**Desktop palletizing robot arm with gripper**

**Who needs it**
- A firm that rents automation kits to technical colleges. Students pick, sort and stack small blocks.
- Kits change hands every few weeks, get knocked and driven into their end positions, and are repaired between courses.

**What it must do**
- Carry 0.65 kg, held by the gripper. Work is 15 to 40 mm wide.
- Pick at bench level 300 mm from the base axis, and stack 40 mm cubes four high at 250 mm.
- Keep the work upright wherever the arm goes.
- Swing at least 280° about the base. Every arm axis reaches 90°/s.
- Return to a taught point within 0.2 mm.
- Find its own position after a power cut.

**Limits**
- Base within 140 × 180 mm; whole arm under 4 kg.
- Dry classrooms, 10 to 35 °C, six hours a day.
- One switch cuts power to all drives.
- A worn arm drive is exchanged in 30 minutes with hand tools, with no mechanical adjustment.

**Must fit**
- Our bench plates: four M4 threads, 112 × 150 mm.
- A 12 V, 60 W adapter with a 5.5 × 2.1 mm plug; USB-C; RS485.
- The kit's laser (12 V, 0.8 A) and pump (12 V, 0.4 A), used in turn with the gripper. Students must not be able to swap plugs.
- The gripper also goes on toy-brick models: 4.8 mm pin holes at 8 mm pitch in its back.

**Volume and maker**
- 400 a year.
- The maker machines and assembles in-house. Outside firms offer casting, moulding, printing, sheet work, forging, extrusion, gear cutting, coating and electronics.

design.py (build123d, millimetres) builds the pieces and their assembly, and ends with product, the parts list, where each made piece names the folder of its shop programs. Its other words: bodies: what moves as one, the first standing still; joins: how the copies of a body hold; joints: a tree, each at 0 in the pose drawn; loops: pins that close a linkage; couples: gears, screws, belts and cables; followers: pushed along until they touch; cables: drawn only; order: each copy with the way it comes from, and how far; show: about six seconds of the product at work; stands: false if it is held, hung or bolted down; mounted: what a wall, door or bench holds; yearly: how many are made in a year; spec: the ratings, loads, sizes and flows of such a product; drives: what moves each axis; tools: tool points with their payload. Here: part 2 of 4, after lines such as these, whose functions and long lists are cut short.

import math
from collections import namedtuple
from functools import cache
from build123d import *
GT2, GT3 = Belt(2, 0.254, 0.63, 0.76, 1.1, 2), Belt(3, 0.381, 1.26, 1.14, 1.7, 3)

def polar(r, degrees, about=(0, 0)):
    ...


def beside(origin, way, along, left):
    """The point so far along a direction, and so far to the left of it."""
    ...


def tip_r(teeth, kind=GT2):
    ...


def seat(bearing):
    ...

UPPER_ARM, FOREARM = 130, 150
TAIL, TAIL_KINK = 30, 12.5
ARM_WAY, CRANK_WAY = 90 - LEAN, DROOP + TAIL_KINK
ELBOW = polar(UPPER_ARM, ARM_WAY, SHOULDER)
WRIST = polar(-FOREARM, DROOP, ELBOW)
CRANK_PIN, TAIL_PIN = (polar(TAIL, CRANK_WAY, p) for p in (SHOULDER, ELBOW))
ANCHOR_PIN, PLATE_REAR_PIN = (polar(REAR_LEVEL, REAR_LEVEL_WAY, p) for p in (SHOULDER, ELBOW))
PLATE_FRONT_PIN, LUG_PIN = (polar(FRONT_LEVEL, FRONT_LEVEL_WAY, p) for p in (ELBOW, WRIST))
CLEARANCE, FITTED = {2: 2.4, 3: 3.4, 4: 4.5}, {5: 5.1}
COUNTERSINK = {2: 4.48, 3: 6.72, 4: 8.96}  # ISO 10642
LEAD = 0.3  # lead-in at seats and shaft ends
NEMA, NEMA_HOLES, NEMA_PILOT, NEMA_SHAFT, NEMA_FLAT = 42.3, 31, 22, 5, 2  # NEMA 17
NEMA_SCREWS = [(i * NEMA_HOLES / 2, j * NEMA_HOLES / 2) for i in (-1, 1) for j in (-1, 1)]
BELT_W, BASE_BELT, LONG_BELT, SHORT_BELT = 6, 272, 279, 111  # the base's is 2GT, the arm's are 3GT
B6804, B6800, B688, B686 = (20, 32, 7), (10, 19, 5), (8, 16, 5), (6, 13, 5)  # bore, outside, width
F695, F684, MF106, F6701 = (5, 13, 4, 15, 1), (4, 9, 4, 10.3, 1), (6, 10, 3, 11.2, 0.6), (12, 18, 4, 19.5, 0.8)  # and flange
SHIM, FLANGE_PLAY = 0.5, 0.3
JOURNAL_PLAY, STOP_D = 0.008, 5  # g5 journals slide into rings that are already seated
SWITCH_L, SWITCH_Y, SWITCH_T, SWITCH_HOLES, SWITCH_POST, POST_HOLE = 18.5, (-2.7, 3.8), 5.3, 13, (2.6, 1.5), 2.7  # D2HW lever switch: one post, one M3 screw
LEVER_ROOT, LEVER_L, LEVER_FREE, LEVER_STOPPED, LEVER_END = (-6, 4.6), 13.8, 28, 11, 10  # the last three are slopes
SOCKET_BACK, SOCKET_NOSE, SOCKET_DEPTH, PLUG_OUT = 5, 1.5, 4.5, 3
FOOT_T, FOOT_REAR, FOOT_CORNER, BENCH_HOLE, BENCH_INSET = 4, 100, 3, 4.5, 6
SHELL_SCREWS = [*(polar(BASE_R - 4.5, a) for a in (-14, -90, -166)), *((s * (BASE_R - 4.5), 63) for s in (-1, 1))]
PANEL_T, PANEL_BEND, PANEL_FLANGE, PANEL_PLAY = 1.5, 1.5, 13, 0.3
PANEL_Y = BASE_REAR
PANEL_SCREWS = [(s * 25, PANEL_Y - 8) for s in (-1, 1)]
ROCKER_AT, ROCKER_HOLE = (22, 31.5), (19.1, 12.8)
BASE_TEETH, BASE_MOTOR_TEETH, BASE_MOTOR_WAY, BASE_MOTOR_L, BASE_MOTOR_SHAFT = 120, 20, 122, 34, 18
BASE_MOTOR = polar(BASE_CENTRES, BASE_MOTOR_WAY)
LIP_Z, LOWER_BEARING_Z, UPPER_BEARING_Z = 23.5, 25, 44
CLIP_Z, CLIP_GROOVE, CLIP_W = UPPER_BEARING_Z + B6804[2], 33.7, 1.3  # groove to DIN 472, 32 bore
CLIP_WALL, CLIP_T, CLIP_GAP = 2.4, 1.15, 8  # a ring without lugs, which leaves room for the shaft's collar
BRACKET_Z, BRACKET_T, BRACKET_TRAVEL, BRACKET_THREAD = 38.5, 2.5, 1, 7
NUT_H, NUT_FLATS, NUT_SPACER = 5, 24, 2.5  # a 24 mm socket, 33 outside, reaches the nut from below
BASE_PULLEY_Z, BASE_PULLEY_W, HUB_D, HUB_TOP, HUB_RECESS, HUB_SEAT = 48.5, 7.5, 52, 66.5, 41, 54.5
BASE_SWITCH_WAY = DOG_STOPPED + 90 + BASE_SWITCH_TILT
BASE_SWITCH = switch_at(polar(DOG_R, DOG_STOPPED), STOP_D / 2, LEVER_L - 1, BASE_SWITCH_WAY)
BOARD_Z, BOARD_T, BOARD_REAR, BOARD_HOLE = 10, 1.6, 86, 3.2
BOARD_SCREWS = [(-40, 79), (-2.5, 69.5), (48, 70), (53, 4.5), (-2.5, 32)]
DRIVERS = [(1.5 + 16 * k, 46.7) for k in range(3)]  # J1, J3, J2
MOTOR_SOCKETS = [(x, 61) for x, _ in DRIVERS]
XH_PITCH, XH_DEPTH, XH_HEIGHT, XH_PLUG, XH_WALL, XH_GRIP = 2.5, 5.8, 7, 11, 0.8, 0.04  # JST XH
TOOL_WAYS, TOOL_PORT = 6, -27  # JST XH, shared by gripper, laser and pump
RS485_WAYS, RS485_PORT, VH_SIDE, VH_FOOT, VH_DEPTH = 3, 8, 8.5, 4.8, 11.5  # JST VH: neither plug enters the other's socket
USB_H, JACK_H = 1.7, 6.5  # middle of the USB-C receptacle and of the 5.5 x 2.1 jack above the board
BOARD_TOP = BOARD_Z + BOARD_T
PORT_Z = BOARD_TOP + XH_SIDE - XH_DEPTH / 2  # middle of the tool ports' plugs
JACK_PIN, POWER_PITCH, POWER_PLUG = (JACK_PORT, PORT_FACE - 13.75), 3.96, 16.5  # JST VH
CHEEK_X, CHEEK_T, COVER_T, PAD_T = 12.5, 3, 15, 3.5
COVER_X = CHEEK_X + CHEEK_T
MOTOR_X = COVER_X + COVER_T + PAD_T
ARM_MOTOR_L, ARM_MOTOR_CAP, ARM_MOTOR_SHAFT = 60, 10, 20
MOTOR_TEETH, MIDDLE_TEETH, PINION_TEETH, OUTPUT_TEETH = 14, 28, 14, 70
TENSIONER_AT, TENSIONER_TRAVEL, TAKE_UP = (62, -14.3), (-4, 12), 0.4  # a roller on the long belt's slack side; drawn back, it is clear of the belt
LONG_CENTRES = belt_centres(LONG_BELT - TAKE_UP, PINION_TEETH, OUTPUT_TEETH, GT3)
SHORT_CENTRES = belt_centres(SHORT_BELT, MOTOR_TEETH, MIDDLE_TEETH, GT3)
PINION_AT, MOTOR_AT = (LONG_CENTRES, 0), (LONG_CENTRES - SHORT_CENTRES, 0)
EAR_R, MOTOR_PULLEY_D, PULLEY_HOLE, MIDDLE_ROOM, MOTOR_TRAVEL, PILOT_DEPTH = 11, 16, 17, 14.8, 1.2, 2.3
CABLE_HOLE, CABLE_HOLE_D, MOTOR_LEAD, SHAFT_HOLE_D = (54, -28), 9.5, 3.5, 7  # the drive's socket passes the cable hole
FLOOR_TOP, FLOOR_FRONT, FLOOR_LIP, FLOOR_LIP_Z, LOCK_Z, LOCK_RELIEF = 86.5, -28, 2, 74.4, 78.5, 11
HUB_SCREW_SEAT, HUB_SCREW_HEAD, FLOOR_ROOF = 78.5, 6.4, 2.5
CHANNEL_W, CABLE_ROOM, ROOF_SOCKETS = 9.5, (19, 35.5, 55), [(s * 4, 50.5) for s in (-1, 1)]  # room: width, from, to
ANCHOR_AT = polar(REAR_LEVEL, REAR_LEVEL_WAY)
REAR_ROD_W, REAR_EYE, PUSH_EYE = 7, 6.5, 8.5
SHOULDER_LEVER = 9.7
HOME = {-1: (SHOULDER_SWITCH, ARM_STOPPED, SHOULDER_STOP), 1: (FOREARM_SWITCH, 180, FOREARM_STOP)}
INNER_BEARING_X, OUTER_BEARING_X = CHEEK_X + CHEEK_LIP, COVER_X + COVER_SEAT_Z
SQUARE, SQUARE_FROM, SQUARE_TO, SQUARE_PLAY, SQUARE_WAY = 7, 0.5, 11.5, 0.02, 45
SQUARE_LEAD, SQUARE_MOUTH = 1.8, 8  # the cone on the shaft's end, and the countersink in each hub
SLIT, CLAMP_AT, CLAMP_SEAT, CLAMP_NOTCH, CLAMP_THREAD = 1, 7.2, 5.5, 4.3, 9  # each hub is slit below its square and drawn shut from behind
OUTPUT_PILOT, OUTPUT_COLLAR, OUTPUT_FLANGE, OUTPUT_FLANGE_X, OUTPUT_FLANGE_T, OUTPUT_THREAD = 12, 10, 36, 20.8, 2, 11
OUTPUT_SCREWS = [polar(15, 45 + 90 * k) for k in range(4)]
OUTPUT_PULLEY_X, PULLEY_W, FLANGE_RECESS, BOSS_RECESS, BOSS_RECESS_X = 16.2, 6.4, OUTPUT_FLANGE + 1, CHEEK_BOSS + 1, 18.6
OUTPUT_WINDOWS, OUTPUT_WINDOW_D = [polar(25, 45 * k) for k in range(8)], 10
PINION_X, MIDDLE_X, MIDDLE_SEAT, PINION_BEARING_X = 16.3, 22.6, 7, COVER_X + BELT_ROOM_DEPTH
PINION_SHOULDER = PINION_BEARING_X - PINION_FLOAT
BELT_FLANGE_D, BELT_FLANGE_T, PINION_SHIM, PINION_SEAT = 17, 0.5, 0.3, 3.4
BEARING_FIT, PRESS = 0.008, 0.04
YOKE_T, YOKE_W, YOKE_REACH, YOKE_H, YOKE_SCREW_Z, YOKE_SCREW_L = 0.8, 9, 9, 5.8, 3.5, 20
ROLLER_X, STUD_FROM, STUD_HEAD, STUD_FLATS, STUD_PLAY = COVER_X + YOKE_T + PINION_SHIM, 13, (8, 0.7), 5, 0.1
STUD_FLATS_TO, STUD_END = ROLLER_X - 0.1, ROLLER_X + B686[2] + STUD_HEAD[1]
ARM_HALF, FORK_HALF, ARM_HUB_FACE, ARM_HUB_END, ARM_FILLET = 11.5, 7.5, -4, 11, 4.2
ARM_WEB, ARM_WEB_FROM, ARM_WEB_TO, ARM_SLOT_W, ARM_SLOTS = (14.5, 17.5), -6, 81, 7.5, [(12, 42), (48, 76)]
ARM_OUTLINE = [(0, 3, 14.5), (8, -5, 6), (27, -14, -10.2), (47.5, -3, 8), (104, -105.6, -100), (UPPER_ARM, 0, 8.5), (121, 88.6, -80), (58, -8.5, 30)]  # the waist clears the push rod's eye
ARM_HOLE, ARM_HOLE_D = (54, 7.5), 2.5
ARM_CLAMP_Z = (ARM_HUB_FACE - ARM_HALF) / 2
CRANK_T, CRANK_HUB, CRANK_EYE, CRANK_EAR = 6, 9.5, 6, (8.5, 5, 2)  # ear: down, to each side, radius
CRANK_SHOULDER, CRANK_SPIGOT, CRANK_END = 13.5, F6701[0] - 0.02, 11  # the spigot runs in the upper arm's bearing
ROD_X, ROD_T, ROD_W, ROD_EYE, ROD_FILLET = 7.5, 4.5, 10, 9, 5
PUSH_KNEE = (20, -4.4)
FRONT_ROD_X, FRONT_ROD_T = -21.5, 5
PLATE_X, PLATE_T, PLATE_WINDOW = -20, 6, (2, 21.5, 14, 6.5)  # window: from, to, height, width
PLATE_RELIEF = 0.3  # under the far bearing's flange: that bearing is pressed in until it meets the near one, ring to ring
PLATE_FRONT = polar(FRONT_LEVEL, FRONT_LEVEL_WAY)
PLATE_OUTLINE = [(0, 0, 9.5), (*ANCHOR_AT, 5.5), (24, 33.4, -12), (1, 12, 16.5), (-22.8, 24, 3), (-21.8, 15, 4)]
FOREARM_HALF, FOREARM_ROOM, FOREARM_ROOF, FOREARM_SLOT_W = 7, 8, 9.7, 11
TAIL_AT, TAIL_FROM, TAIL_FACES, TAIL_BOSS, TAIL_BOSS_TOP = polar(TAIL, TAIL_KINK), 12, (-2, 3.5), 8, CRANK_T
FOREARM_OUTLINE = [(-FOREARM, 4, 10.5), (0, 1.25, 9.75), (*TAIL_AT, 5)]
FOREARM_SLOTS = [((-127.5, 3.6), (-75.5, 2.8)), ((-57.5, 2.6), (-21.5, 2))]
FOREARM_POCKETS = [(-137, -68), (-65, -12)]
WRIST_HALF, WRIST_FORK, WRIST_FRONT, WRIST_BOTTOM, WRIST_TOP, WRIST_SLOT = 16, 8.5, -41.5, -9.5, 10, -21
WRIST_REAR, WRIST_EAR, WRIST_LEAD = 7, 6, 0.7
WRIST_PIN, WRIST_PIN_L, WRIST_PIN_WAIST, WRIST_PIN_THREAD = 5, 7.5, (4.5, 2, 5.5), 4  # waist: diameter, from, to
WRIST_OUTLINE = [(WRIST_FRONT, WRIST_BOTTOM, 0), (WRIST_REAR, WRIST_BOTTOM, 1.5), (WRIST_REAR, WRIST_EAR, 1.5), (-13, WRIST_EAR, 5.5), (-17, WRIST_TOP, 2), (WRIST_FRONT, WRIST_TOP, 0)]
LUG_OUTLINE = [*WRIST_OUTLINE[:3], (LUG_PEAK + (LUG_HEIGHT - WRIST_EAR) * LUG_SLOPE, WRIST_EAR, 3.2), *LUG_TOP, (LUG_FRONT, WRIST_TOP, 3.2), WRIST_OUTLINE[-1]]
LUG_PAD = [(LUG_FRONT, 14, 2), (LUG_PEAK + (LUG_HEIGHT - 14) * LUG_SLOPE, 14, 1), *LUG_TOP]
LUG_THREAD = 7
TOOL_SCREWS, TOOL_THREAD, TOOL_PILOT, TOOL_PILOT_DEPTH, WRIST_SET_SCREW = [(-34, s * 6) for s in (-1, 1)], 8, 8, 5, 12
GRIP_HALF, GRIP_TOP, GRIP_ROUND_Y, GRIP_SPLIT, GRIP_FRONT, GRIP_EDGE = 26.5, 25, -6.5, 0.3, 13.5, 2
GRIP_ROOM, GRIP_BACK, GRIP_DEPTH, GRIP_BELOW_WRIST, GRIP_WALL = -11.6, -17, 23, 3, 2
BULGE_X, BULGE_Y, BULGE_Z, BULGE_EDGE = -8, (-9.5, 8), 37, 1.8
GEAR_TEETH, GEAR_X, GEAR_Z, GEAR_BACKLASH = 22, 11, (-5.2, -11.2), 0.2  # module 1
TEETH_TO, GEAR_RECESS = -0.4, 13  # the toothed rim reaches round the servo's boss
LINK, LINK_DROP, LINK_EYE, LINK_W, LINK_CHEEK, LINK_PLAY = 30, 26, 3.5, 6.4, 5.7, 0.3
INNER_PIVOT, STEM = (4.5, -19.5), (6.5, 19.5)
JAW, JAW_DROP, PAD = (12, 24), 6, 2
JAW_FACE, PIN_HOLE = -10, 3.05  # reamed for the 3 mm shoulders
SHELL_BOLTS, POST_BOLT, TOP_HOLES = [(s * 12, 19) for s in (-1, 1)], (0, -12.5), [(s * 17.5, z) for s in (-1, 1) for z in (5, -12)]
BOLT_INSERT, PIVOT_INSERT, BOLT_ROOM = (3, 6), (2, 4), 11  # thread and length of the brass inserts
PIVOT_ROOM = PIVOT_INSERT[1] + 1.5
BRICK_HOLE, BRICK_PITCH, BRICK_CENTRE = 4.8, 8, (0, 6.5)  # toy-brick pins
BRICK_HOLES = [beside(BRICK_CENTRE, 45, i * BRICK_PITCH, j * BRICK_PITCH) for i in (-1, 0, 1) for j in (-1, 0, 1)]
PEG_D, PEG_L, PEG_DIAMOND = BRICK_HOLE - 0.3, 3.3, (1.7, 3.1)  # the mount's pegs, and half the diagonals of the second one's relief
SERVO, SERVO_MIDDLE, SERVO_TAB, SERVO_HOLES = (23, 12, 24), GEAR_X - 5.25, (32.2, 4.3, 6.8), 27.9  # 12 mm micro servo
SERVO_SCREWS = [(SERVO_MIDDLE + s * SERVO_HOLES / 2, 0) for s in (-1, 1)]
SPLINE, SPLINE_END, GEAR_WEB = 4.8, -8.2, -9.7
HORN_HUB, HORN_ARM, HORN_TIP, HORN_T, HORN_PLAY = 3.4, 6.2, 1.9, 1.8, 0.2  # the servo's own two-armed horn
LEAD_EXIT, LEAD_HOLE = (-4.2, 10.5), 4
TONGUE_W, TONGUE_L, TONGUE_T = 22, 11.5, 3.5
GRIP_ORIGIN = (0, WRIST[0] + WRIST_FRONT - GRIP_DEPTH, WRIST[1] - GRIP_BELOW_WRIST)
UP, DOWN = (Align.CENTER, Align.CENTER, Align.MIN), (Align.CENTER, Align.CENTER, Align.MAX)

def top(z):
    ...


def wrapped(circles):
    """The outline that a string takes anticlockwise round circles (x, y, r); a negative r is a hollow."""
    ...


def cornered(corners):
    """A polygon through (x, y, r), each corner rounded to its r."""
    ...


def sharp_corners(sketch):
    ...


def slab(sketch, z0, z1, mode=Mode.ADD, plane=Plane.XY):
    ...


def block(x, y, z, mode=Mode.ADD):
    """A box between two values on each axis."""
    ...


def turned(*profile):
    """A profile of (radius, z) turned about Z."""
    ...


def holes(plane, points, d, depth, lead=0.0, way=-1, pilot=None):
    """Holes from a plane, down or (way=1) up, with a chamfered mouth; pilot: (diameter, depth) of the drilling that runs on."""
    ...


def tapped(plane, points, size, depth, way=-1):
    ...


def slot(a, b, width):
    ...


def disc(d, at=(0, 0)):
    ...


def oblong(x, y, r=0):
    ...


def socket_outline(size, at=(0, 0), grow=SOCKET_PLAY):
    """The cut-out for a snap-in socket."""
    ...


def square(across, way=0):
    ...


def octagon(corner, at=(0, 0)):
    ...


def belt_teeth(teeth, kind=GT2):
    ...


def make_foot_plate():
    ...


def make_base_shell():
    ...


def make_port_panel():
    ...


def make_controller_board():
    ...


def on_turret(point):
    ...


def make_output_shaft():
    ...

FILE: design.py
def make_output_pulley():
    back = OUTPUT_PULLEY_X + PULLEY_W
    with BuildPart() as part:
        slab(belt_teeth(OUTPUT_TEETH, GT3), OUTPUT_PULLEY_X, back)
        holes(top(back), [(0, 0)], FLANGE_RECESS, back - OUTPUT_FLANGE_X)
        holes(top(OUTPUT_PULLEY_X), [(0, 0)], BOSS_RECESS, BOSS_RECESS_X - OUTPUT_PULLEY_X, way=1)
        holes(top(OUTPUT_FLANGE_X), [(0, 0)], OUTPUT_PILOT, PULLEY_W, LEAD)
        holes(top(OUTPUT_FLANGE_X), OUTPUT_SCREWS, 3, PULLEY_W)  # M3
        holes(top(back), OUTPUT_WINDOWS, OUTPUT_WINDOW_D, PULLEY_W)
    return part.part


def make_pinion_shaft():
    r, hub, end = (MF106[0] - JOURNAL_PLAY) / 2, (MIDDLE_SEAT + PRESS) / 2, PINION_SHOULDER + MF106[2]
    with BuildPart() as part:
        add(turned((0, CHEEK_X), (r - LEAD, CHEEK_X), (r, CHEEK_X + LEAD), (r, MIDDLE_X), (hub, MIDDLE_X), (hub, PINION_SHOULDER),
                   (r, PINION_SHOULDER), (r, end - LEAD), (r - LEAD, end), (0, end)))
        slab(belt_teeth(PINION_TEETH, GT3), PINION_X, MIDDLE_X)
    return part.part


def make_middle_pulley():
    with BuildPart() as part:
        slab(belt_teeth(MIDDLE_TEETH, GT3), 0, PULLEY_W)
        holes(top(0), [(0, 0)], MIDDLE_SEAT, PULLEY_W, 0.5, 1)
    return part.part


def belt_flange_sketch():
    return disc(BELT_FLANGE_D) - disc(MF106[0] + 0.2)


def make_belt_flange():
    with BuildPart() as part:
        slab(belt_flange_sketch(), 0, BELT_FLANGE_T)
    return part.part


def stud_flats():
    return oblong((-B686[0], B686[0]), (-STUD_FLATS / 2, STUD_FLATS / 2))


def make_tensioner_stud():
    """Its flats slide in the cheek's slot; a screw through the slot locks it."""
    r, head, under = (B686[0] - 2 * JOURNAL_PLAY) / 2, STUD_HEAD[0] / 2, ROLLER_X + B686[2]
    with BuildPart() as part:
        add(turned((0, STUD_FROM), (r - LEAD, STUD_FROM), (r, STUD_FROM + LEAD), (r, under), (head, under), (head, STUD_END), (0, STUD_END)))
        slab(disc(STUD_HEAD[0]) - stud_flats(), STUD_FROM, STUD_FLATS_TO, Mode.SUBTRACT)
        holes(top(STUD_END), [(0, 0)], 3, STUD_END - STUD_FROM)  # M3
    return part.part


def yoke_sketch(length):
    """The yoke's strip, with the hole that the stud's flats key."""
    with BuildSketch() as sketch:
        Circle(YOKE_W / 2)
        add(oblong((0, length), (-YOKE_W / 2, YOKE_W / 2)))
        add(disc(B686[0] + 2 * STUD_PLAY) & Rectangle(YOKE_W, STUD_FLATS + 2 * STUD_PLAY, mode=Mode.PRIVATE), mode=Mode.SUBTRACT)
    return sketch.sketch


def make_tensioner_yoke():
    """It lies under the roller; the jack screw pushes on its upright"""
    inside = YOKE_REACH - YOKE_T
    section = cornered([(-YOKE_W, 0, 0), (YOKE_REACH, 0, 2 * YOKE_T), (YOKE_REACH, YOKE_H, 0), (inside, YOKE_H, 0), (inside, YOKE_T, YOKE_T), (-YOKE_W, YOKE_T, 0)])
    with BuildPart() as part:
        slab(section, -YOKE_W, YOKE_W, plane=Plane.XZ)
        slab(yoke_sketch(YOKE_REACH), 0, YOKE_H, Mode.INTERSECT)
    return part.part


# ---------------------------------------------------------------- links


def arm_channel():
    """Seen from behind: X along the arm, Y across. The hub stays on the far side; the crank lies beside it."""
    return cornered([(-20, ARM_HUB_FACE, 0), (ARM_HUB_END, ARM_HUB_FACE, 0), (ARM_HUB_END, -FORK_HALF, 3.2),
                     (UPPER_ARM + 15, -FORK_HALF, 0), (UPPER_ARM + 15, FORK_HALF, 0), (-20, FORK_HALF, 0)])


def arm_openings():
    """What is cut through the web: the fork, the gap at the hub and the two slots."""
    fork = cornered([(ARM_WEB_TO, FORK_HALF, ARM_FILLET), (ARM_WEB_TO, -FORK_HALF, ARM_FILLET), (UPPER_ARM + 15, -FORK_HALF, 0), (UPPER_ARM + 15, FORK_HALF, 0)])
    gap = cornered([(-20, FORK_HALF, 0), (-20, ARM_HUB_FACE, 0), (ARM_WEB_FROM, ARM_HUB_FACE, 3.2), (ARM_WEB_FROM, FORK_HALF, 3.2)])
    return [fork, gap, *(slot((a + ARM_SLOT_W / 2, 0), (b - ARM_SLOT_W / 2, 0), ARM_SLOT_W) for a, b in ARM_SLOTS)]


def set_screw_plane(way, z):
    return Plane((0, 0, z), z_dir=(*polar(1, way), 0))


def clamp_hub(way, z0, z1, screw_z):
    """A square hole in a link that points along way, slit at its lowest corner; a level screw draws the slit shut"""
    rear, screw = Plane((0, 0, 0), x_dir=(*polar(1, 90 - way), 0), z_dir=(*polar(1, -way), 0)), [(-CLAMP_AT, screw_z)]
    slab(square(SQUARE, SQUARE_WAY - way), z0, z1, Mode.SUBTRACT)
    slab(oblong((-20, 0), (z0, z1)), -SLIT / 2, SLIT / 2, Mode.SUBTRACT, rear)
    slab(oblong((-20, -CLAMP_NOTCH), (z0, z1)), CLAMP_SEAT, 20, Mode.SUBTRACT, rear)
    holes(rear, screw, CLEARANCE[3], CLAMP_SEAT, way=1)
    tapped(rear, screw, 3, CLAMP_THREAD)


def make_upper_arm():
    with BuildPart() as part:
        slab(wrapped(ARM_OUTLINE), -ARM_HALF, ARM_HALF)
        slab(arm_channel(), -ARM_WEB[0], 20, Mode.SUBTRACT, Plane.XZ)
        block((0, UPPER_ARM), (ARM_WEB[1], 30), (-FORK_HALF, FORK_HALF), Mode.SUBTRACT)
        for opening in arm_openings():
            slab(opening, -30, 0, Mode.SUBTRACT, Plane.XZ)
        for s in (-1, 1):
            holes(top(s * ARM_HALF), [(UPPER_ARM, 0)], seat(F695), ARM_HALF, LEAD, -s)
            holes(top(s * ARM_HALF), [ARM_HOLE], ARM_HOLE_D, ARM_HALF, LEAD, -s)
        holes(top(ARM_HALF), [(0, 0)], seat(F6701), ARM_HALF)
        holes(top(ARM_HALF), [(0, 0)], F6701[3] + FLANGE_PLAY, F6701[4])
        holes(top(-ARM_HALF), [(0, 0)], SQUARE - 0.2, 1, (SQUARE_MOUTH - SQUARE + 0.2) / 2, 1)
        clamp_hub(ARM_WAY, -ARM_HALF, ARM_HUB_FACE, ARM_CLAMP_Z)
    return part.part


def crank_outline():
    down, aside, r = CRANK_EAR
    return wrapped([(0, 0, CRANK_HUB), *((*beside((0, 0), -90 - CRANK_WAY, down, s * aside), r) for s in (-1, 1)), (TAIL, 0, CRANK_EYE)])


def make_crank():
    shoulder, spigot = CRANK_SHOULDER / 2, CRANK_SPIGOT / 2
    with BuildPart() as part:
        slab(crank_outline(), 0, CRANK_T)
        add(turned((0, CRANK_T), (shoulder, CRANK_T), (shoulder, FORK_HALF), (spigot, FORK_HALF), (spigot, CRANK_END - LEAD), (spigot - LEAD, CRANK_END), (0, CRANK_END)))
        holes(top(CRANK_T), [(TAIL, 0)], 5, CRANK_T)  # M5
        holes(top(CRANK_END), [(0, 0)], SQUARE - 0.2, 1, (SQUARE_MOUTH - SQUARE + 0.2) / 2)
        clamp_hub(CRANK_WAY, 0, CRANK_END, CRANK_T / 2)
    return part.part


def rod(length, width, thickness, eyes, bores, knee=None):
    """A bar with an eye at each end; a knee bows it clear of the upper arm."""
    line = [(0, 0), *([knee] if knee else []), (length, 0)]
    with BuildPart() as part:
        with BuildSketch() as outline:
            for a, b in zip(line, line[1:]):
                add(slot(a, b, width))
            for x, r in zip((0, length), eyes):
                add(disc(2 * r, (x, 0)))
            fillet(sharp_corners(outline.sketch_local), ROD_FILLET)
        extrude(amount=thickness)
        for x, d in zip((0, length), bores):
            for z, way in ((0, 1), (thickness, -1)):
                holes(top(z), [(x, 0)], d, thickness, LEAD, way)
    return part.part


def make_push_rod():
    return rod(UPPER_ARM, ROD_W, ROD_T, (PUSH_EYE, ROD_EYE), (seat(F695), seat(F695)), PUSH_KNEE)


def make_rear_rod():
    return rod(UPPER_ARM, REAR_ROD_W, ROD_T, (REAR_EYE, REAR_EYE), (seat(F684), seat(F684)))


def make_front_rod():
    return rod(FOREARM, ROD_W, FRONT_ROD_T, (ROD_EYE, ROD_EYE), (seat(F695), seat(F695)))


def plate_window():
    start, end, height, width = PLATE_WINDOW
    return slot((start + width / 2, height), (end - width / 2, height), width)


def make_elbow_plate():
    with BuildPart() as part:
        slab(wrapped(PLATE_OUTLINE), 0, PLATE_T)
        slab(plate_window(), 0, PLATE_T, Mode.SUBTRACT)  # the tool cable passes here
        holes(top(0), [(0, 0)], F695[3] + FLANGE_PLAY, PLATE_RELIEF, way=1)
        for z, way in ((PLATE_RELIEF, 1), (PLATE_T, -1)):
            holes(top(z), [(0, 0)], seat(F695), PLATE_T, LEAD, way)
        holes(top(PLATE_T), [ANCHOR_AT], 4, PLATE_T)  # M4
        holes(top(PLATE_T), [PLATE_FRONT], 5, PLATE_T)  # M5
    return part.part


def forearm_pockets():
    return [oblong(span, (-FOREARM_ROOM / 2, FOREARM_ROOM / 2), 3.2) for span in FOREARM_POCKETS]


def make_forearm():
    with BuildPart() as part:
        slab(wrapped(FOREARM_OUTLINE), -FOREARM_HALF, FOREARM_HALF)
        block((TAIL_FROM, 40), (-20, 20), (-FOREARM_HALF, TAIL_FACES[0]), Mode.SUBTRACT)
        block((TAIL_FROM, 40), (-20, 20), (TAIL_FACES[1], FOREARM_HALF), Mode.SUBTRACT)
        slab(disc(TAIL_BOSS, TAIL_AT), TAIL_FACES[1], TAIL_BOSS_TOP)
        for a, b in FOREARM_SLOTS:
            slab(slot(a, b, FOREARM_SLOT_W), -FOREARM_HALF, FOREARM_HALF, Mode.SUBTRACT)
        for pocket in forearm_pockets():
            slab(pocket, -FOREARM_ROOF, 20, Mode.SUBTRACT, Plane.XZ)
        holes(top(FOREARM_HALF), [(0, 0), TAIL_AT], 5, 2 * FOREARM_HALF)  # M5
        for s in (-1, 1):
            holes(top(s * FOREARM_HALF), [(-FOREARM, 0)], seat(F684), 2 * FOREARM_HALF, LEAD, -s)
    return part.part


def wrist_fork():
    """Seen from above; the mouth is flared."""
    half = [(WRIST_SLOT, WRIST_FORK, ARM_FILLET), (WRIST_REAR - WRIST_LEAD, WRIST_FORK, 0), (WRIST_REAR + 1, WRIST_FORK + WRIST_LEAD + 1, 0), (16, WRIST_FORK + WRIST_LEAD + 1, 0)]
    return cornered([(x, -y, r) for x, y, r in half] + half[::-1])


def make_wrist_block():
    with BuildPart() as part:
        slab(cornered(WRIST_OUTLINE), -WRIST_HALF, WRIST_HALF)
        slab(cornered(LUG_OUTLINE), -WRIST_HALF, -WRIST_FORK)
        slab(cornered(LUG_PAD), PLATE_X, -WRIST_HALF)
        slab(wrist_fork(), -WRIST_TOP, -WRIST_BOTTOM, Mode.SUBTRACT, Plane.XZ)
        for s in (-1, 1):
            holes(top(s * WRIST_HALF), [(0, 0)], WRIST_PIN, WRIST_HALF, LEAD, -s)
            holes(Plane.XZ, [(0, s * WRIST_SET_SCREW)], 3, WRIST_TOP, way=-s)  # M3; the far one from below
        tapped(top(PLATE_X), [PLATE_FRONT], 5, LUG_THREAD, 1)
        tapped(Plane.XZ.offset(-WRIST_TOP), TOOL_SCREWS, 3, TOOL_THREAD, 1)
        holes(Plane.YZ.offset(WRIST_FRONT), [(0, 0)], TOOL_PILOT, TOOL_PILOT_DEPTH, 0.5, 1, (TOOL_PILOT, TOOL_PILOT_DEPTH + 0.1))
    return part.part


def make_wrist_pin():
    """It slides in until its shoulder meets the bearing's inner ring; a set screw holds its waist, and the thread draws it out."""
    nose, r, (waist, start, end) = F684[0] / 2 - JOURNAL_PLAY, WRIST_PIN / 2 - JOURNAL_PLAY, WRIST_PIN_WAIST
    with BuildPart() as part:
        add(turned((0, -F684[2]), (nose - LEAD, -F684[2]), (nose, LEAD - F684[2]), (nose, 0), (r, 0), (r, start), (waist / 2, start), (waist / 2, end), (r, end),
                   (r, WRIST_PIN_L), (0, WRIST_PIN_L)))
        tapped(top(WRIST_PIN_L), [(0, 0)], 2.5, WRIST_PIN_THREAD)
    return part.part


# ---------------------------------------------------------------- gripper


def grip_outline(inset=0):
    corner = inset + GRIP_EDGE
    return wrapped([(0, GRIP_ROUND_Y, GRIP_HALF - inset), *((s * (GRIP_HALF - corner), GRIP_TOP - corner, GRIP_EDGE) for s in (1, -1))])


def both(point):
    return [(s * point[0], point[1]) for s in (-1, 1)]


def grip_hollow():
    """The front shell is hollow round the servo's box and the bosses."""
    with BuildSketch() as sketch:
        add(grip_outline(GRIP_WALL))
        add(oblong((-GEAR_X - 2.5, GRIP_HALF), (-8.4, 8.4), 2), mode=Mode.SUBTRACT)
        add(wrapped([(*POST_BOLT, 4), *((*p, 3.5) for p in both(INNER_PIVOT))]), mode=Mode.SUBTRACT)
        add(oblong((-1, 1), (POST_BOLT[1], 0)), mode=Mode.SUBTRACT)
        for s in (-1, 1):
            add(oblong(sorted((s * 8, s * GRIP_HALF)), (SHELL_BOLTS[0][1] - 4, GRIP_TOP), 3), mode=Mode.SUBTRACT)
    return sketch.sketch


def make_gripper_front():
    length, wide, _ = SERVO
    room, inside = (-wide / 2 - 0.3, wide / 2 + 0.3), BULGE_Z - 2
    with BuildPart() as part:
        slab(grip_outline(), GRIP_SPLIT, GRIP_FRONT)
        fillet(part.edges().group_by(Axis.Z)[-1], BULGE_EDGE)
        with BuildPart() as bulge:
            slab(oblong((BULGE_X, GRIP_HALF - 0.2), BULGE_Y, BULGE_EDGE + 0.2), GRIP_SPLIT, BULGE_Z)
            fillet(bulge.edges().group_by(Axis.Z)[-1], BULGE_EDGE)
        slab(grip_hollow(), GRIP_SPLIT, GRIP_FRONT - GRIP_WALL, Mode.SUBTRACT)
        # the servo's room, its lugs' seats and the way of its lead
        block((SERVO_MIDDLE - SERVO_TAB[0] / 2 - 0.4, SERVO_MIDDLE + SERVO_TAB[0] / 2 + 0.4), room, (0, SERVO_TAB[2]), Mode.SUBTRACT)
        block((SERVO_MIDDLE - length / 2 - 0.3, SERVO_MIDDLE + length / 2 + 0.3), room, (0, inside), Mode.SUBTRACT)
        block((SERVO_MIDDLE, GRIP_HALF - 2), room, (GRIP_FRONT - 0.5, inside), Mode.SUBTRACT)
        block((SERVO_MIDDLE, GRIP_HALF - 2), (room[0], LEAD_EXIT[0] + LEAD_HOLE / 2), (LEAD_EXIT[1] - LEAD_HOLE / 2, inside), Mode.SUBTRACT)
        holes(Plane.YZ.offset(GRIP_HALF), [LEAD_EXIT], LEAD_HOLE, 3)
        holes(Plane.YZ.offset(GRIP_HALF - GRIP_WALL), [LEAD_EXIT], LEAD_HOLE + 2.4, 1.5)  # for the grommet's flange
        holes(top(SERVO_TAB[2]), SERVO_SCREWS, 1.7, 5, way=1)
        holes(top(GRIP_SPLIT), SHELL_BOLTS + [POST_BOLT], BOLT_INSERT[0] + 1, BOLT_ROOM, way=1)
        holes(top(GRIP_SPLIT), both(INNER_PIVOT), PIVOT_INSERT[0] + 1, PIVOT_ROOM, way=1)
        holes(Plane.XZ.offset(-GRIP_TOP), [p for p in TOP_HOLES if p[1] > 0], 4, 6, way=1)
    return part.part


def grip_taper(back):
    """Seen from above: the rear corners lean in at 45 degrees."""
    lean = GRIP_ROOM - back
    return cornered([(-GRIP_HALF, GRIP_SPLIT, 0), (-GRIP_HALF, GRIP_ROOM, 0), (lean - GRIP_HALF, back, 0),
                     (GRIP_HALF - lean, back, 0), (GRIP_HALF, GRIP_ROOM, 0), (GRIP_HALF, GRIP_SPLIT, 0)])


def make_gripper_back():
    wall_foot, side_foot, wall = INNER_PIVOT[1] + LINK_W / 2 + 1.3, LINK_EYE + 0.7, GRIP_WALL
    with BuildPart() as part:
        slab(grip_outline(), GRIP_BACK, GRIP_SPLIT)
        slab(grip_taper(GRIP_BACK), -GRIP_TOP, -wall_foot, Mode.INTERSECT, Plane.XZ)
        block((-GRIP_HALF, GRIP_HALF), (-40, side_foot), (GRIP_ROOM, GRIP_SPLIT), Mode.SUBTRACT)
        slab(oblong((wall - GRIP_HALF, GRIP_HALF - wall), (-5, GEAR_X + 2.5), 3), GRIP_ROOM, GRIP_SPLIT, Mode.SUBTRACT)
        block((GRIP_HALF - wall - 1, GRIP_HALF), (side_foot, side_foot + 6), (-4.5, GRIP_SPLIT), Mode.SUBTRACT)
        slab(slot(*both(INNER_PIVOT), 8), GRIP_BACK, -LINK_CHEEK - LINK_PLAY)
        block((-5, 5), (INNER_PIVOT[1], wall_foot + 2), (GRIP_BACK, -LINK_CHEEK - LINK_PLAY))
        slab(disc(6.6, POST_BOLT), GRIP_BACK, GRIP_SPLIT)
        holes(top(GRIP_BACK), SHELL_BOLTS + [POST_BOLT], CLEARANCE[3], 20, way=1)
        holes(top(GRIP_BACK), [POST_BOLT], 6, 3.3, way=1)
        holes(top(GRIP_BACK), both(INNER_PIVOT), PIN_HOLE, 20, way=1)
        holes(top(GRIP_BACK), [(-GEAR_X, 0)], PIVOT_INSERT[0] + 1, GRIP_ROOM - GRIP_BACK, way=1)
        holes(top(GRIP_BACK), BRICK_HOLES, BRICK_HOLE, 4, way=1)
        holes(Plane.XZ.offset(-GRIP_TOP), [p for p in TOP_HOLES if p[1] < 0], 4, 6, way=1)
    return part.part


def diamond_peg(at):
    """Relieved toward the round peg, it only clocks the gripper."""
    return disc(PEG_D, at) & cornered([(*polar(PEG_DIAMOND[k % 2], 90 * k, at), 0) for k in range(4)])


def make_gripper_mount():
    level = GRIP_BELOW_WRIST
    with BuildPart() as part:
        slab(oblong((-GRIP_HALF, GRIP_HALF), (level + WRIST_BOTTOM, GRIP_TOP)), -GRIP_DEPTH, GRIP_BACK)
        slab(grip_taper(-GRIP_DEPTH), -GRIP_TOP, 20, Mode.INTERSECT, Plane.XZ)
        half, end = TONGUE_W / 2, -GRIP_DEPTH - TONGUE_L
        tongue = cornered([(-half, -GRIP_DEPTH, 0), (-half, end, 3), (half, end, 3), (half, -GRIP_DEPTH, 0)])
        slab(tongue, -level - WRIST_TOP - TONGUE_T, -level - WRIST_TOP, plane=Plane.XZ)
        holes(Plane.XZ.offset(-level - WRIST_TOP), [(z, WRIST_FRONT - x - GRIP_DEPTH) for x, z in TOOL_SCREWS], CLEARANCE[3], TONGUE_T)
        slab(disc(TOOL_PILOT - 0.3, (0, level)), -GRIP_DEPTH - TOOL_PILOT_DEPTH + 1, -GRIP_DEPTH)
        for peg in (disc(PEG_D, BRICK_HOLES[2]), diamond_peg(BRICK_HOLES[6])):
            slab(peg, GRIP_BACK, GRIP_BACK + PEG_L)
        holes(top(-GRIP_DEPTH), SHELL_BOLTS, CLEARANCE[3], 10, way=1)
        holes(top(-GRIP_DEPTH), SHELL_BOLTS, 6, 3, way=1)
    return part.part


def sector(mesh, phase):
    """Nine involute teeth of module 1 about the direction mesh, on a hub at their root."""
    pitch, step = GEAR_TEETH / 2, 360 / GEAR_TEETH
    base, root, tip = pitch * math.cos(math.radians(20)), pitch - 1.25, pitch + 1
    involute = lambda r: math.degrees(math.tan(a := math.acos(base / r)) - a)
    half = lambda r: math.degrees((math.pi - 2 * GEAR_BACKLASH) / 4 / pitch) + involute(pitch) - involute(max(r, base))
    with BuildSketch() as sketch:
        Circle(root)
        for k in range(-4, 5):
            middle = mesh + (k + phase) * step
            with BuildLine():
                flanks = [[polar(r, middle + s * half(r)) for r in (base, pitch + 0.1, tip)] for s in (-1, 1)]
                for flank in flanks:
                    ThreePointArc(*flank)
                Line(flanks[0][2], flanks[1][2])
                Polyline(flanks[0][0], (0, 0), flanks[1][0])
            make_face()
    return sketch.sketch


def horn_outline(play=0):
    return wrapped([(0, 0, HORN_HUB + play), (0, HORN_ARM, HORN_TIP + play), (0, 0, HORN_HUB + play), (0, -HORN_ARM, HORN_TIP + play)])


def gear_link(side):
    """The sector and its outer link; X points along the link."""
    with BuildPart() as part:
        slab(sector(180 + side * LINK_DROP, 0 if side > 0 else 0.5), GEAR_Z[1], TEETH_TO)
        holes(top(TEETH_TO), [(0, 0)], GEAR_RECESS, TEETH_TO - GEAR_Z[0])
        slab(slot((0, 0), (LINK - 8.5, 0), LINK_W), *GEAR_Z[::-1])
        slab(slot((7 + LINK_W / 2, 0), (LINK - 8.5, 0), LINK_W), GEAR_Z[0], 0)
        slab(wrapped([(LINK - 8.5, 0, LINK_W / 2), (LINK, 0, LINK_EYE)]), -LINK_CHEEK, 0)
        holes(top(0), [(LINK, 0)], PIN_HOLE, LINK_CHEEK)
        if side > 0:
            slab(horn_outline(HORN_PLAY), SPLINE_END, TEETH_TO, Mode.SUBTRACT)
            holes(top(GEAR_Z[1]), [(0, 0)], 2.7, 6, way=1)
            holes(top(GEAR_Z[1]), [(0, 0)], 5.2, GEAR_WEB - GEAR_Z[1], way=1)
        else:
            holes(top(GEAR_Z[1]), [(0, 0)], PIN_HOLE, 6, way=1)
    return part.part


def make_driven_link():
    return gear_link(1)


def make_idler_link():
    return gear_link(-1)

def make_inner_link():
    with BuildPart() as part:
        with BuildSketch() as side:
            add(slot((0, 0), (LINK, 0), LINK_W))
            with Locations((0, 0), (LINK, 0)):
                Circle(LINK_EYE)
        extrude(amount=-GRIP_DEPTH)
        for span in ((-5, 6), (LINK - 9.5, LINK + 5)):
            block(span, (-5, 5), (-LINK_CHEEK, LINK_CHEEK - GRIP_DEPTH), Mode.SUBTRACT)
        holes(top(0), [(0, 0)], PIN_HOLE, GRIP_DEPTH)
        holes(top(0), [(LINK, 0)], PIN_HOLE, LINK_CHEEK)
        holes(top(-GRIP_DEPTH), [(LINK, 0)], PIVOT_INSERT[0] + 1, LINK_CHEEK, way=1)
    return part.part


def finger(side):
    """The lower pivot is the origin; X points away from the work."""
    near, far, foot = -LINK_CHEEK - LINK_PLAY, LINK_CHEEK + LINK_PLAY - GRIP_DEPTH, -JAW_DROP - JAW[1]
    with BuildPart() as part:
        block((JAW_FACE, JAW_FACE + JAW[0]), (foot, -JAW_DROP), (-GRIP_DEPTH, 0))
        fillet([e for e in part.edges() if e.center().X > JAW_FACE + 1], 1.5)
        slab(wrapped([(-3.5, -JAW_DROP - 1, 5), (0, 0, LINK_EYE - 0.2)]), far, near)
        slab(slot((0, 0), STEM, 2 * LINK_EYE), far, near)
        slab(disc(2 * LINK_EYE + 0.4, STEM), -GRIP_DEPTH, near)
        back = Plane.YZ.offset(JAW_FACE + JAW[0])
        slab(oblong((foot + 2, -JAW_DROP - 3), (far, near), 1), -3, 0, Mode.SUBTRACT, back)
        holes(back, [(foot + y, -GRIP_DEPTH / 2) for y in (7, 17)], 2, JAW[0] - 2)
        holes(top(0), [(0, 0)], PIN_HOLE, GRIP_DEPTH)
        holes(top(near), [STEM], PIVOT_INSERT[0] + 1, PIVOT_ROOM)
        if side < 0:
            mirror(about=Plane.YZ, mode=Mode.REPLACE)
    return part.part


def make_driven_finger():
    return finger(1)


def make_idler_finger():
    return finger(-1)


def pad_sketch():
    return oblong((1 - GRIP_DEPTH / 2, GRIP_DEPTH / 2 - 1), (0.3 - JAW[1] / 2, JAW[1] / 2 - 0.3), 1)


def make_finger_pad():
    with BuildPart() as part:
        slab(pad_sketch(), 0, PAD)
    return part.part


# ---------------------------------------------------------------- bought parts


def socket_head(profile, key, face, depth):
    with BuildPart() as part:
        add(turned(*profile))
        with BuildSketch(top(face)):
            RegularPolygon(key / 2, 6, major_radius=False)
        extrude(amount=-depth, mode=Mode.SUBTRACT)
    return part.part


def shank(d, length):
    return [(0, -length), (0.38 * d, -length), (d / 2, 0.12 * d - length)]


@cache
def cap_screw(d, length):
    head, key = {3: (2.75, 2.5), 5: (4.25, 4)}[d]
    return socket_head([*shank(d, length), (d / 2, 0), (head, 0), (head, 0.9 * d), (head - 0.1 * d, d), (0, d)], key, d, 0.55 * d)


@cache
def button_screw(d, length):
    head, high, key = {2: (2, 1.6, 1.3), 2.2: (2.1, 1.8, 1.3), 2.5: (2.35, 1.4, 1.5), 3: (2.85, 1.65, 2), 5: (4.75, 2.75, 3)}[d]
    dome = [(head, 0.15 * high), (0.9 * head, 0.42 * high), (0.7 * head, 0.75 * high), (0.42 * head, high), (0, high)]
    return socket_head([*shank(d, length), (d / 2, 0), (head, 0), *dome], key, high, 0.6 * high)


@cache
def flush_screw(d, length):
    head = COUNTERSINK[d] / 2
    return socket_head([*shank(d, length), (d / 2, d / 2 - head), (head, 0), (0, 0)], {2: 1.3, 3: 2, 4: 2.5}[d], 0, 0.4 * d)


@cache
def low_screw(d, length):
    """With an extra low head."""
    head = d - 0.5
    return socket_head([*shank(d, length), (d / 2, 0), (head, 0), (head, 1.2), (head - 0.3, 1.5), (0, 1.5)], {4: 2, 5: 3}[d], 1.5, 2)


@cache
def set_screw(d, length):
    return socket_head([*shank(d, length), (d / 2, 0), (0, 0)], d / 2, 0, 0.4 * d)


@cache
def shoulder_screw(length):
    """A 3 mm shoulder of that length, and 4 mm of M2."""
    return socket_head([*shank(2, length + 4), (1, -length), (1.5, -length), (1.5, 0), (2.3, 0), (2.3, 0.9), (1.6, 1.5), (0, 1.5)], 1.5, 1.5, 1)


@cache
def dowel(d, length):
    return turned((0, 0), (0.4 * d, 0), (d / 2, 0.1 * d), (d / 2, length - 0.1 * d), (0.4 * d, length), (0, length))


@cache
def ring(bore, outside, width):
    return turned((bore / 2, 0), (outside / 2, 0), (outside / 2, width), (bore / 2, width))


def insert(size, length):
    return turned((size / 2, 0), (size / 2, -length), (size / 2 + 0.5, -length), (size / 2 + 0.5, 0))


def inner_d(bearing):
    return bearing[0] + 0.32 * (bearing[1] - bearing[0])


def inner_ring(bearing):
    return ring(bearing[0], inner_d(bearing), bearing[2])


@cache
def outer_ring(bearing):
    """With balls and shields; a flange lies at z = 0."""
    gap, r, width = inner_d(bearing) / 2 + 0.1, bearing[1] / 2, bearing[2]
    race = r - 0.14 * (bearing[1] - bearing[0])
    flange = [(bearing[3] / 2, 0), (bearing[3] / 2, bearing[4]), (r, bearing[4])] if bearing[3:] else [(r, 0)]
    return turned((gap, 0.2), (race, 0.2), (race, 0), *flange, (r, width), (race, width), (race, width - 0.2), (gap, width - 0.2))


def make_lock_nut():
    with BuildPart() as part:
        with BuildSketch():
            RegularPolygon(NUT_FLATS / 2, 6, major_radius=False)
            Circle(B6804[0] / 2, mode=Mode.SUBTRACT)
        extrude(amount=NUT_H)
    return part.part


def make_stop_nut():
    with BuildPart() as part:
        with BuildSketch():
            RegularPolygon(4, 6, major_radius=False)
        extrude(amount=4.7)
        add(turned((0, 4.7), (3.75, 4.7), (3.2, 6.2), (0, 6.2)))
        holes(top(0), [(0, 0)], 5, 6.2, way=1)
    return part.part


def make_circlip():
    with BuildPart() as part:
        slab(disc(CLIP_GROOVE) - disc(CLIP_GROOVE - 2 * CLIP_WALL), 0, CLIP_T)
        block((0, CLIP_GROOVE), (-CLIP_GAP / 2, CLIP_GAP / 2), (0, CLIP_T), Mode.SUBTRACT)
    return part.part


def make_standoff():
    high = BOARD_Z - FOOT_T
    with BuildPart() as part:
        with BuildSketch():
            RegularPolygon(2.5, 6, major_radius=False)
        extrude(amount=high)
        Cylinder(1.5, 3.5, align=DOWN)
        holes(top(high), [(0, 0)], 3, 4.5)
    return part.part


def make_motor_front():
    with BuildPart() as part:
        slab(octagon(4), -ARM_MOTOR_CAP, 0)
        Cylinder(NEMA_PILOT / 2, 2, align=UP)
        holes(top(2), [(0, 0)], NEMA_SHAFT + 0.06, ARM_MOTOR_CAP + 2)
        holes(top(0), NEMA_SCREWS, 3, 4.5)
    return part.part


def make_motor_stator():
    with BuildPart() as part:
        slab(octagon(5.5) - disc(26), ARM_MOTOR_CAP - ARM_MOTOR_L, -ARM_MOTOR_CAP)
    return part.part


def make_motor_rear():
    with BuildPart() as part:
        slab(octagon(4), -ARM_MOTOR_L, ARM_MOTOR_CAP - ARM_MOTOR_L)
        chamfer(part.edges().group_by(Axis.Z)[0], 0.7)
        holes(top(ARM_MOTOR_CAP - ARM_MOTOR_L), [(0, 0)], NEMA_SHAFT + 0.06, 7)
        holes(top(-ARM_MOTOR_L), NEMA_SCREWS, 6.2, 2.4, way=1)
        with Locations(*(Pos(x, y, 2.4 - ARM_MOTOR_L) * Rot(X=180) for x, y in NEMA_SCREWS)):
            add(button_screw(3, 4))  # the tie screws' heads
        block((NEMA / 2, NEMA / 2 + 5), (-8, 8), (2 - ARM_MOTOR_L, 8 - ARM_MOTOR_L))  # six-way socket
    return part.part


def make_motor_plug():
    with BuildPart() as part:
        block((NEMA / 2, NEMA / 2 + 8.5), (-14, 14), (-ARM_MOTOR_L, ARM_MOTOR_CAP + 0.5 - ARM_MOTOR_L))
        chamfer(part.faces().sort_by(Axis.X)[-1].edges().filter_by(Axis.Z), 2.5)
        block((NEMA / 2, NEMA / 2 + 5), (XH_GRIP / 2 - 8, 8 - XH_GRIP / 2), (2 - ARM_MOTOR_L, 8 - ARM_MOTOR_L), Mode.SUBTRACT)
    return part.part


def rotor(length, shaft, cap):
    with BuildPart() as part:
        r = NEMA_SHAFT / 2
        add(turned((0, 4 - length), (r, 4 - length), (r, cap + 1 - length), (12.8, cap + 1 - length), (12.8, -cap - 1), (r, -cap - 1), (r, shaft), (0, shaft)))
        block((NEMA_FLAT, r), (-r, r), (3, shaft), Mode.SUBTRACT)
    return part.part


def make_base_motor():
    with BuildPart() as part:
        slab(octagon(4), -BASE_MOTOR_L, 0)
        Cylinder(NEMA_PILOT / 2, 2, align=UP)
        holes(top(2), [(0, 0)], NEMA_SHAFT + 0.06, BASE_MOTOR_L - 1)
        holes(top(-8), [(0, 0)], 26, BASE_MOTOR_L - 16)
        holes(top(0), NEMA_SCREWS, 3, 4.5)
    return part.part


def motor_pulley(teeth, hub_l, width, kind=GT2):
    """A stock pulley: hub with an M3 set screw, teeth, flange."""
    with BuildPart() as part:
        slab(disc(MOTOR_PULLEY_D), 0, hub_l)
        slab(belt_teeth(teeth, kind), hub_l, hub_l + width)
        slab(disc(MOTOR_PULLEY_D), hub_l + width, hub_l + width + 1)
        holes(top(0), [(0, 0)], NEMA_SHAFT, 20, way=1)
        holes(set_screw_plane(0, hub_l / 2), [(0, 0)], 3, 10, way=1)
    return part.part


def belt(large, small, centres, kind=GT2, rollers=()):
    """The belt's back on the pulleys' tips; its teeth are left off."""
    with BuildPart() as part:
        for grow, mode in ((kind.back, Mode.ADD), (0, Mode.SUBTRACT)):
            pressed_in = [(*p, grow - kind.back - B686[1] / 2) for p in rollers]
            slab(wrapped([(0, 0, tip_r(large, kind) + grow), *pressed_in, (centres, 0, tip_r(small, kind) + grow)]), 0, BELT_W, mode)
    return part.part


def make_switch_body():
    (x, y), (post, post_l) = LEVER_ROOT, SWITCH_POST
    with BuildPart() as part:
        block((-SWITCH_L / 2, SWITCH_L / 2), SWITCH_Y, (0, SWITCH_T))
        for z in ((0, 1.05), (SWITCH_T - 1.05, SWITCH_T)):
            block((x - 1.4, x + 1), (SWITCH_Y[1], y + 0.6), z)  # the lever's bearings
        slab(disc(post, (-SWITCH_HOLES / 2, 0)), -post_l, 0)
        holes(top(SWITCH_T), [(SWITCH_HOLES / 2, 0)], 3.3, SWITCH_T)
    return part.part


def make_switch_lever():
    with BuildPart() as part:
        corners = [beside(LEVER_ROOT, LEVER_FREE, along, left) for along, left in ((-0.6, -0.3), (LEVER_L, -0.3), (LEVER_L, 0), (-0.6, 0))]
        slab(cornered([(*p, 0) for p in corners]), 1.1, SWITCH_T - 1.1)
    return part.part


def plug_section(size, grip=0):
    (wide, high), wall = size, XH_WALL - grip / 2
    return oblong((wall - wide / 2, wide / 2 - wall), (wall - high / 2, high / 2 - wall)) - oblong((-0.5, 0.5), (high / 2 - wall - 0.6, high))  # the groove keys it


@cache
def panel_socket(size, panel):
    """Its lugs lie at z = 0, and two barbs catch behind a panel so thick."""
    half, mouth = size[1] / 2, panel + SOCKET_NOSE
    with BuildPart() as part:
        slab(socket_outline(size, grow=0), -SOCKET_BACK, mouth)
        block((-1.5, 1.5), (-half - 0.8, half + 0.8), (-1, 0))
        slab(cornered([(-half - 0.5, panel, 0), (half + 0.5, panel, 0), (half, mouth, 0), (-half, mouth, 0)]), -1.5, 1.5, plane=Plane.YZ)
        slab(plug_section(size), mouth - SOCKET_DEPTH, mouth, Mode.SUBTRACT)
    return part.part


@cache
def panel_plug(size, panel):
    mouth = panel + SOCKET_NOSE
    with BuildPart() as part:
        slab(plug_section(size, XH_GRIP), mouth - SOCKET_DEPTH, mouth + PLUG_OUT)
    return part.part


@cache
def cable_bush(hole, length, wall):
    bore = hole / 2 - wall
    return turned((bore, -length), (hole / 2, -length), (hole / 2, 0), (hole / 2 + 1, 0), (hole / 2 + 1, 0.5), (hole / 2 + 0.5, 1), (bore + 0.5, 1), (bore, 0.5))


def make_rocker():
    with BuildPart() as part:
        block((-9.5, 9.5), (-6.35, 6.35), (-11, 0))
        block((-10.5, 10.5), (-7.5, 7.5), (0, 2))
        slab(cornered([(-8, 2, 0), (8.3, 2, 0), (8.3, 5, 0), (-8, 2.5, 0)]), -5, 5, plane=Plane.XZ)
        for x in (-3.5, 3.5):
            block((x - 0.4, x + 0.4), (-2.4, 2.4), (-17, -11))
    return part.part


def xh_body(ways, inset=0, depth=XH_DEPTH):
    half = (ways + 1) * XH_PITCH / 2 - inset
    return oblong((-half, half), (XH_DEPTH / 2 - depth + inset, XH_DEPTH / 2 - inset))


def xh_plug_section(ways, grip=0):
    return xh_body(ways, XH_WALL - grip / 2) + oblong((-1, 1), (0, XH_DEPTH / 2))  # the rib keys it


@cache
def xh_socket(ways, depth=XH_DEPTH):
    with BuildPart() as part:
        slab(xh_body(ways, depth=depth), 0, XH_HEIGHT)
        slab(xh_plug_section(ways), 2, XH_HEIGHT, Mode.SUBTRACT)
    return part.part


@cache
def xh_plug(ways):
    with BuildPart() as part:
        slab(xh_plug_section(ways, XH_GRIP), 2, XH_PLUG)
    return part.part


def power_width(ways):
    return (ways - 1) * POWER_PITCH + 3.9


def power_posts(across, ways=2):
    return [oblong((x - across / 2, x + across / 2), (-across / 2, across / 2)) for x in (POWER_PITCH * (k - (ways - 1) / 2) for k in range(ways))]


def make_power_socket(ways=2):
    half = power_width(ways) / 2
    with BuildPart() as part:
        block((-half, half), (-VH_FOOT, 2), (0, 3.2))
        block((-2.75, 2.75), (2, 3.7), (0, 9.4))  # the latch keys it
        for post in power_posts(1.14, ways):
            slab(post, 3.2, 10.9)
    return part.part


def make_power_plug():
    with BuildPart() as part:
        block((-3.93, 3.93), (-4.8, 2), (3.2, POWER_PLUG))
        for post in power_posts(1.14 - XH_GRIP):
            slab(post, 3.2, 11.5, Mode.SUBTRACT)
    return part.part


def make_usb_socket():
    with BuildPart() as part:
        slab(slot((-2.8, 0), (2.8, 0), 2 * USB_H), -9, 0)
        block((-3, 3), (-USB_H, 0), (-9, -7))
        slab(slot((-2.8, 0), (2.8, 0), 2.6) - oblong((-3.3, 3.3), (-0.35, 0.35)), -6.5, 0, Mode.SUBTRACT)
    return part.part


def make_power_jack():
    with BuildPart() as part:
        block((-4.5, 4.5), (-JACK_H, 4.5), (-14.4, 0))
        slab(disc(6.3) - disc(2), -10, 0, Mode.SUBTRACT)
    return part.part


def make_driver_module():
    with BuildPart() as part:
        for x in (-6.35, 6.35):
            block((x - 1.25, x + 1.25), (-10.15, 10.15), (0, 8.5))
        block((-7.6, 7.6), (-10.15, 10.15), (8.5, 10.1))
        block((-4.5, 4.5), (-4.5, 4.5), (10.1, 12.5))
        for x in (-4, -2, 0, 2, 4):
            block((x - 0.5, x + 0.5), (-4.5, 4.5), (12.5, 17))
    return part.part


def make_servo_case():
    length, wide, deep = SERVO
    across_case = (-wide / 2, wide / 2)
    with BuildPart() as part:
        block((SERVO_MIDDLE - length / 2, SERVO_MIDDLE + length / 2), across_case, (0, deep))
        block((SERVO_MIDDLE - SERVO_TAB[0] / 2, SERVO_MIDDLE + SERVO_TAB[0] / 2), across_case, SERVO_TAB[1:])
        slab(disc(11.8, (GEAR_X, 0)), GEAR_Z[0] + 0.4, 0)
        holes(top(SERVO_TAB[2]), SERVO_SCREWS, 2.3, 3)
        holes(top(GEAR_Z[0]), [(GEAR_X, 0)], SPLINE + 0.06, 7, way=1)
    return part.part


def make_servo_output():
    """The shaft with its horn on it; their spline is left off."""
    with BuildPart() as part:
        slab(disc(SPLINE), GEAR_Z[0], 1.5)
        slab(disc(2 * HORN_HUB), SPLINE_END + HORN_T, GEAR_Z[0])
        slab(horn_outline(), SPLINE_END, SPLINE_END + HORN_T)
        holes(top(SPLINE_END), [(0, 0)], 2.5, 6, way=1)
    return part.part


# ---------------------------------------------------------------- placing

SIDES = (-1, 1)  # the far side drives the shoulder, the near side the forearm


def at(point, z, turn=0):
    return Pos(*point, z) * Rot(Z=turn)


def hanging(point, z):
    return Pos(*point, z) * Rot(X=180)


def across(x, point, way=1, turn=0):
    """At x and (y, z), with Z along way * x, and X in the direction turn."""
    return Plane((x, *point), x_dir=(0, *polar(1, turn)), z_dir=(way, 0, 0)).location


def housed(side, x, point=(0, 0), way=1, turn=0):
    """In one of the two reductions; way 1 points outward."""
    return across(side * x, on_turret(point), side * way, turn)


def radial(out):
    """A set screw on X, its top so far from the axis."""
    return Pos(X=out) * Rot(Y=90)


def in_gripper(point=(0, 0), z=0, turn=0, way=1):
    return Plane(GRIP_ORIGIN, x_dir=(1, 0, 0), z_dir=(0, -1, 0)).location * at(point, z, turn) * Rot(X=0 if way > 0 else 180)


def on_panel(x, z, y):
    return Plane((x, y, z), x_dir=(-1, 0, 0), z_dir=(0, 1, 0)).location


def link_way(side):
    return -LINK_DROP if side > 0 else 180 + LINK_DROP


MOTOR_PULLEY_HUB, BASE_PULLEY_HUB = 6.5, 7.3
BASE_MOTOR_PULLEY = at(BASE_MOTOR, BASE_PULLEY_Z - BASE_PULLEY_HUB, BASE_MOTOR_WAY)
MOTOR_PULLEYS = [housed(s, MIDDLE_X - MOTOR_PULLEY_HUB, MOTOR_AT, turn=90) for s in SIDES]
MOTORS = [housed(s, MOTOR_X, MOTOR_AT, -1, -90) for s in SIDES]
OUTPUT_SHAFTS = [housed(s, 0, turn=SQUARE_WAY) for s in SIDES]
HOME_SWITCHES = [at(BASE_SWITCH, BRACKET_Z + BRACKET_T, BASE_SWITCH_WAY), *(housed(s, CHEEK_X, HOME[s][0], -1, HOME[s][1]) for s in SIDES)]
LEVERS_PRESSED = (0, SHOULDER_LEVER, 0)
HOME_LEVERS = [place * at(LEVER_ROOT, 0, -turn) * Pos(*LEVER_ROOT).inverse() for place, turn in zip(HOME_SWITCHES, LEVERS_PRESSED)]
BASE_BEARINGS = [at((0, 0), z) for z in (LOWER_BEARING_Z, UPPER_BEARING_Z)]
CHEEK_BEARINGS, OUTPUT_BEARINGS = ([housed(s, x) for s in SIDES] for x in (INNER_BEARING_X, OUTER_BEARING_X))
PINION_BEARINGS = [housed(s, x, PINION_AT, way) for s in SIDES for x, way in ((COVER_X, -1), (PINION_BEARING_X, 1))]
PLATE_FACE, REAR_ROD_X = PLATE_X + PLATE_T, -ROD_X - ROD_T
LARGE_PIVOTS = [across(ARM_HALF + 1, ELBOW, -1), across(-ARM_HALF - 1, ELBOW),  # upper arm
                across(PLATE_FACE + 1, ELBOW, -1), across(PLATE_X - 1, ELBOW),  # elbow plate
                across(ROD_X - 1, TAIL_PIN),  # push rod
                across(FRONT_ROD_X + 1, PLATE_FRONT_PIN, -1), across(FRONT_ROD_X + 1, LUG_PIN, -1),  # front rod
                across(ROD_X - 1, CRANK_PIN)]  # push rod
SMALL_PIVOTS = [across(1 - ROD_X, ANCHOR_PIN, -1), across(REAR_ROD_X - 1, PLATE_REAR_PIN),  # rear rod
                across(FOREARM_HALF + 1, WRIST, -1), across(-FOREARM_HALF - 1, WRIST)]  # forearm
PORT_SOCKETS = [on_panel(TOOL_PORT, PORT_Z, PANEL_Y - XH_HEIGHT), on_panel(RS485_PORT, BOARD_TOP + VH_FOOT, PANEL_Y - VH_DEPTH)]
DRIVE_SOCKETS, HOME_SOCKETS = [housed(s, COVER_X, CABLE_HOLE, -1) for s in SIDES], [at(p, FLOOR_TOP - FLOOR_ROOF) for p in ROOF_SOCKETS]
WRIST_BLOCK = across(0, WRIST)

if __name__ == "__main__":
    motor_front, motor_stator, motor_rear, motor_plug = make_motor_front(), make_motor_stator(), make_motor_rear(), make_motor_plug()
    arm_rotor, arm_pulley = rotor(ARM_MOTOR_L, ARM_MOTOR_SHAFT, ARM_MOTOR_CAP), motor_pulley(MOTOR_TEETH, MOTOR_PULLEY_HUB, PULLEY_W, GT3)
    output_shaft, output_pulley, pinion_shaft = make_output_shaft(), make_output_pulley(), make_pinion_shaft()
    middle_pulley, belt_flange, tensioner_stud = make_middle_pulley(), make_belt_flange(), make_tensioner_stud()
    long_belt, short_belt = belt(OUTPUT_TEETH, PINION_TEETH, LONG_CENTRES, GT3, [TENSIONER_AT]), belt(MIDDLE_TEETH, MOTOR_TEETH, SHORT_CENTRES, GT3)
    switch_body, switch_lever, standoff, driver_module = make_switch_body(), make_switch_lever(), make_standoff(), make_driver_module()
    tensioner_yoke, wrist_pin, inner_link, finger_pad = make_tensioner_yoke(), make_wrist_pin(), make_inner_link(), make_finger_pad()
    assembly = Compound(children=[
        Location() * make_foot_plate(),  # Foot plate-1
        Location() * make_base_shell(),  # Base shell-1
        *[hanging(p, 0) * flush_screw(3, 10) for p in SHELL_SCREWS],  # Shell screw
        Location() * make_port_panel(),  # Port panel-1
        *[at(p, FOOT_T + PANEL_T) * button_screw(3, 5) for p in PANEL_SCREWS],  # Panel screw
        on_panel(*ROCKER_AT, PANEL_Y) * make_rocker(),  # Power switch-1
        *[at(p, FOOT_T) * standoff for p in BOARD_SCREWS],  # Standoff
        at((0, 0), BOARD_Z) * make_controller_board(),  # Controller board-1
        *[at(p, BOARD_TOP) * button_screw(3, 5) for p in BOARD_SCREWS],  # Board screw
        *[at(p, BOARD_TOP) * driver_module for p in DRIVERS],  # Stepper driver
        *[at(p, BOARD_TOP) * xh_socket(4) for p in MOTOR_SOCKETS],  # Motor socket
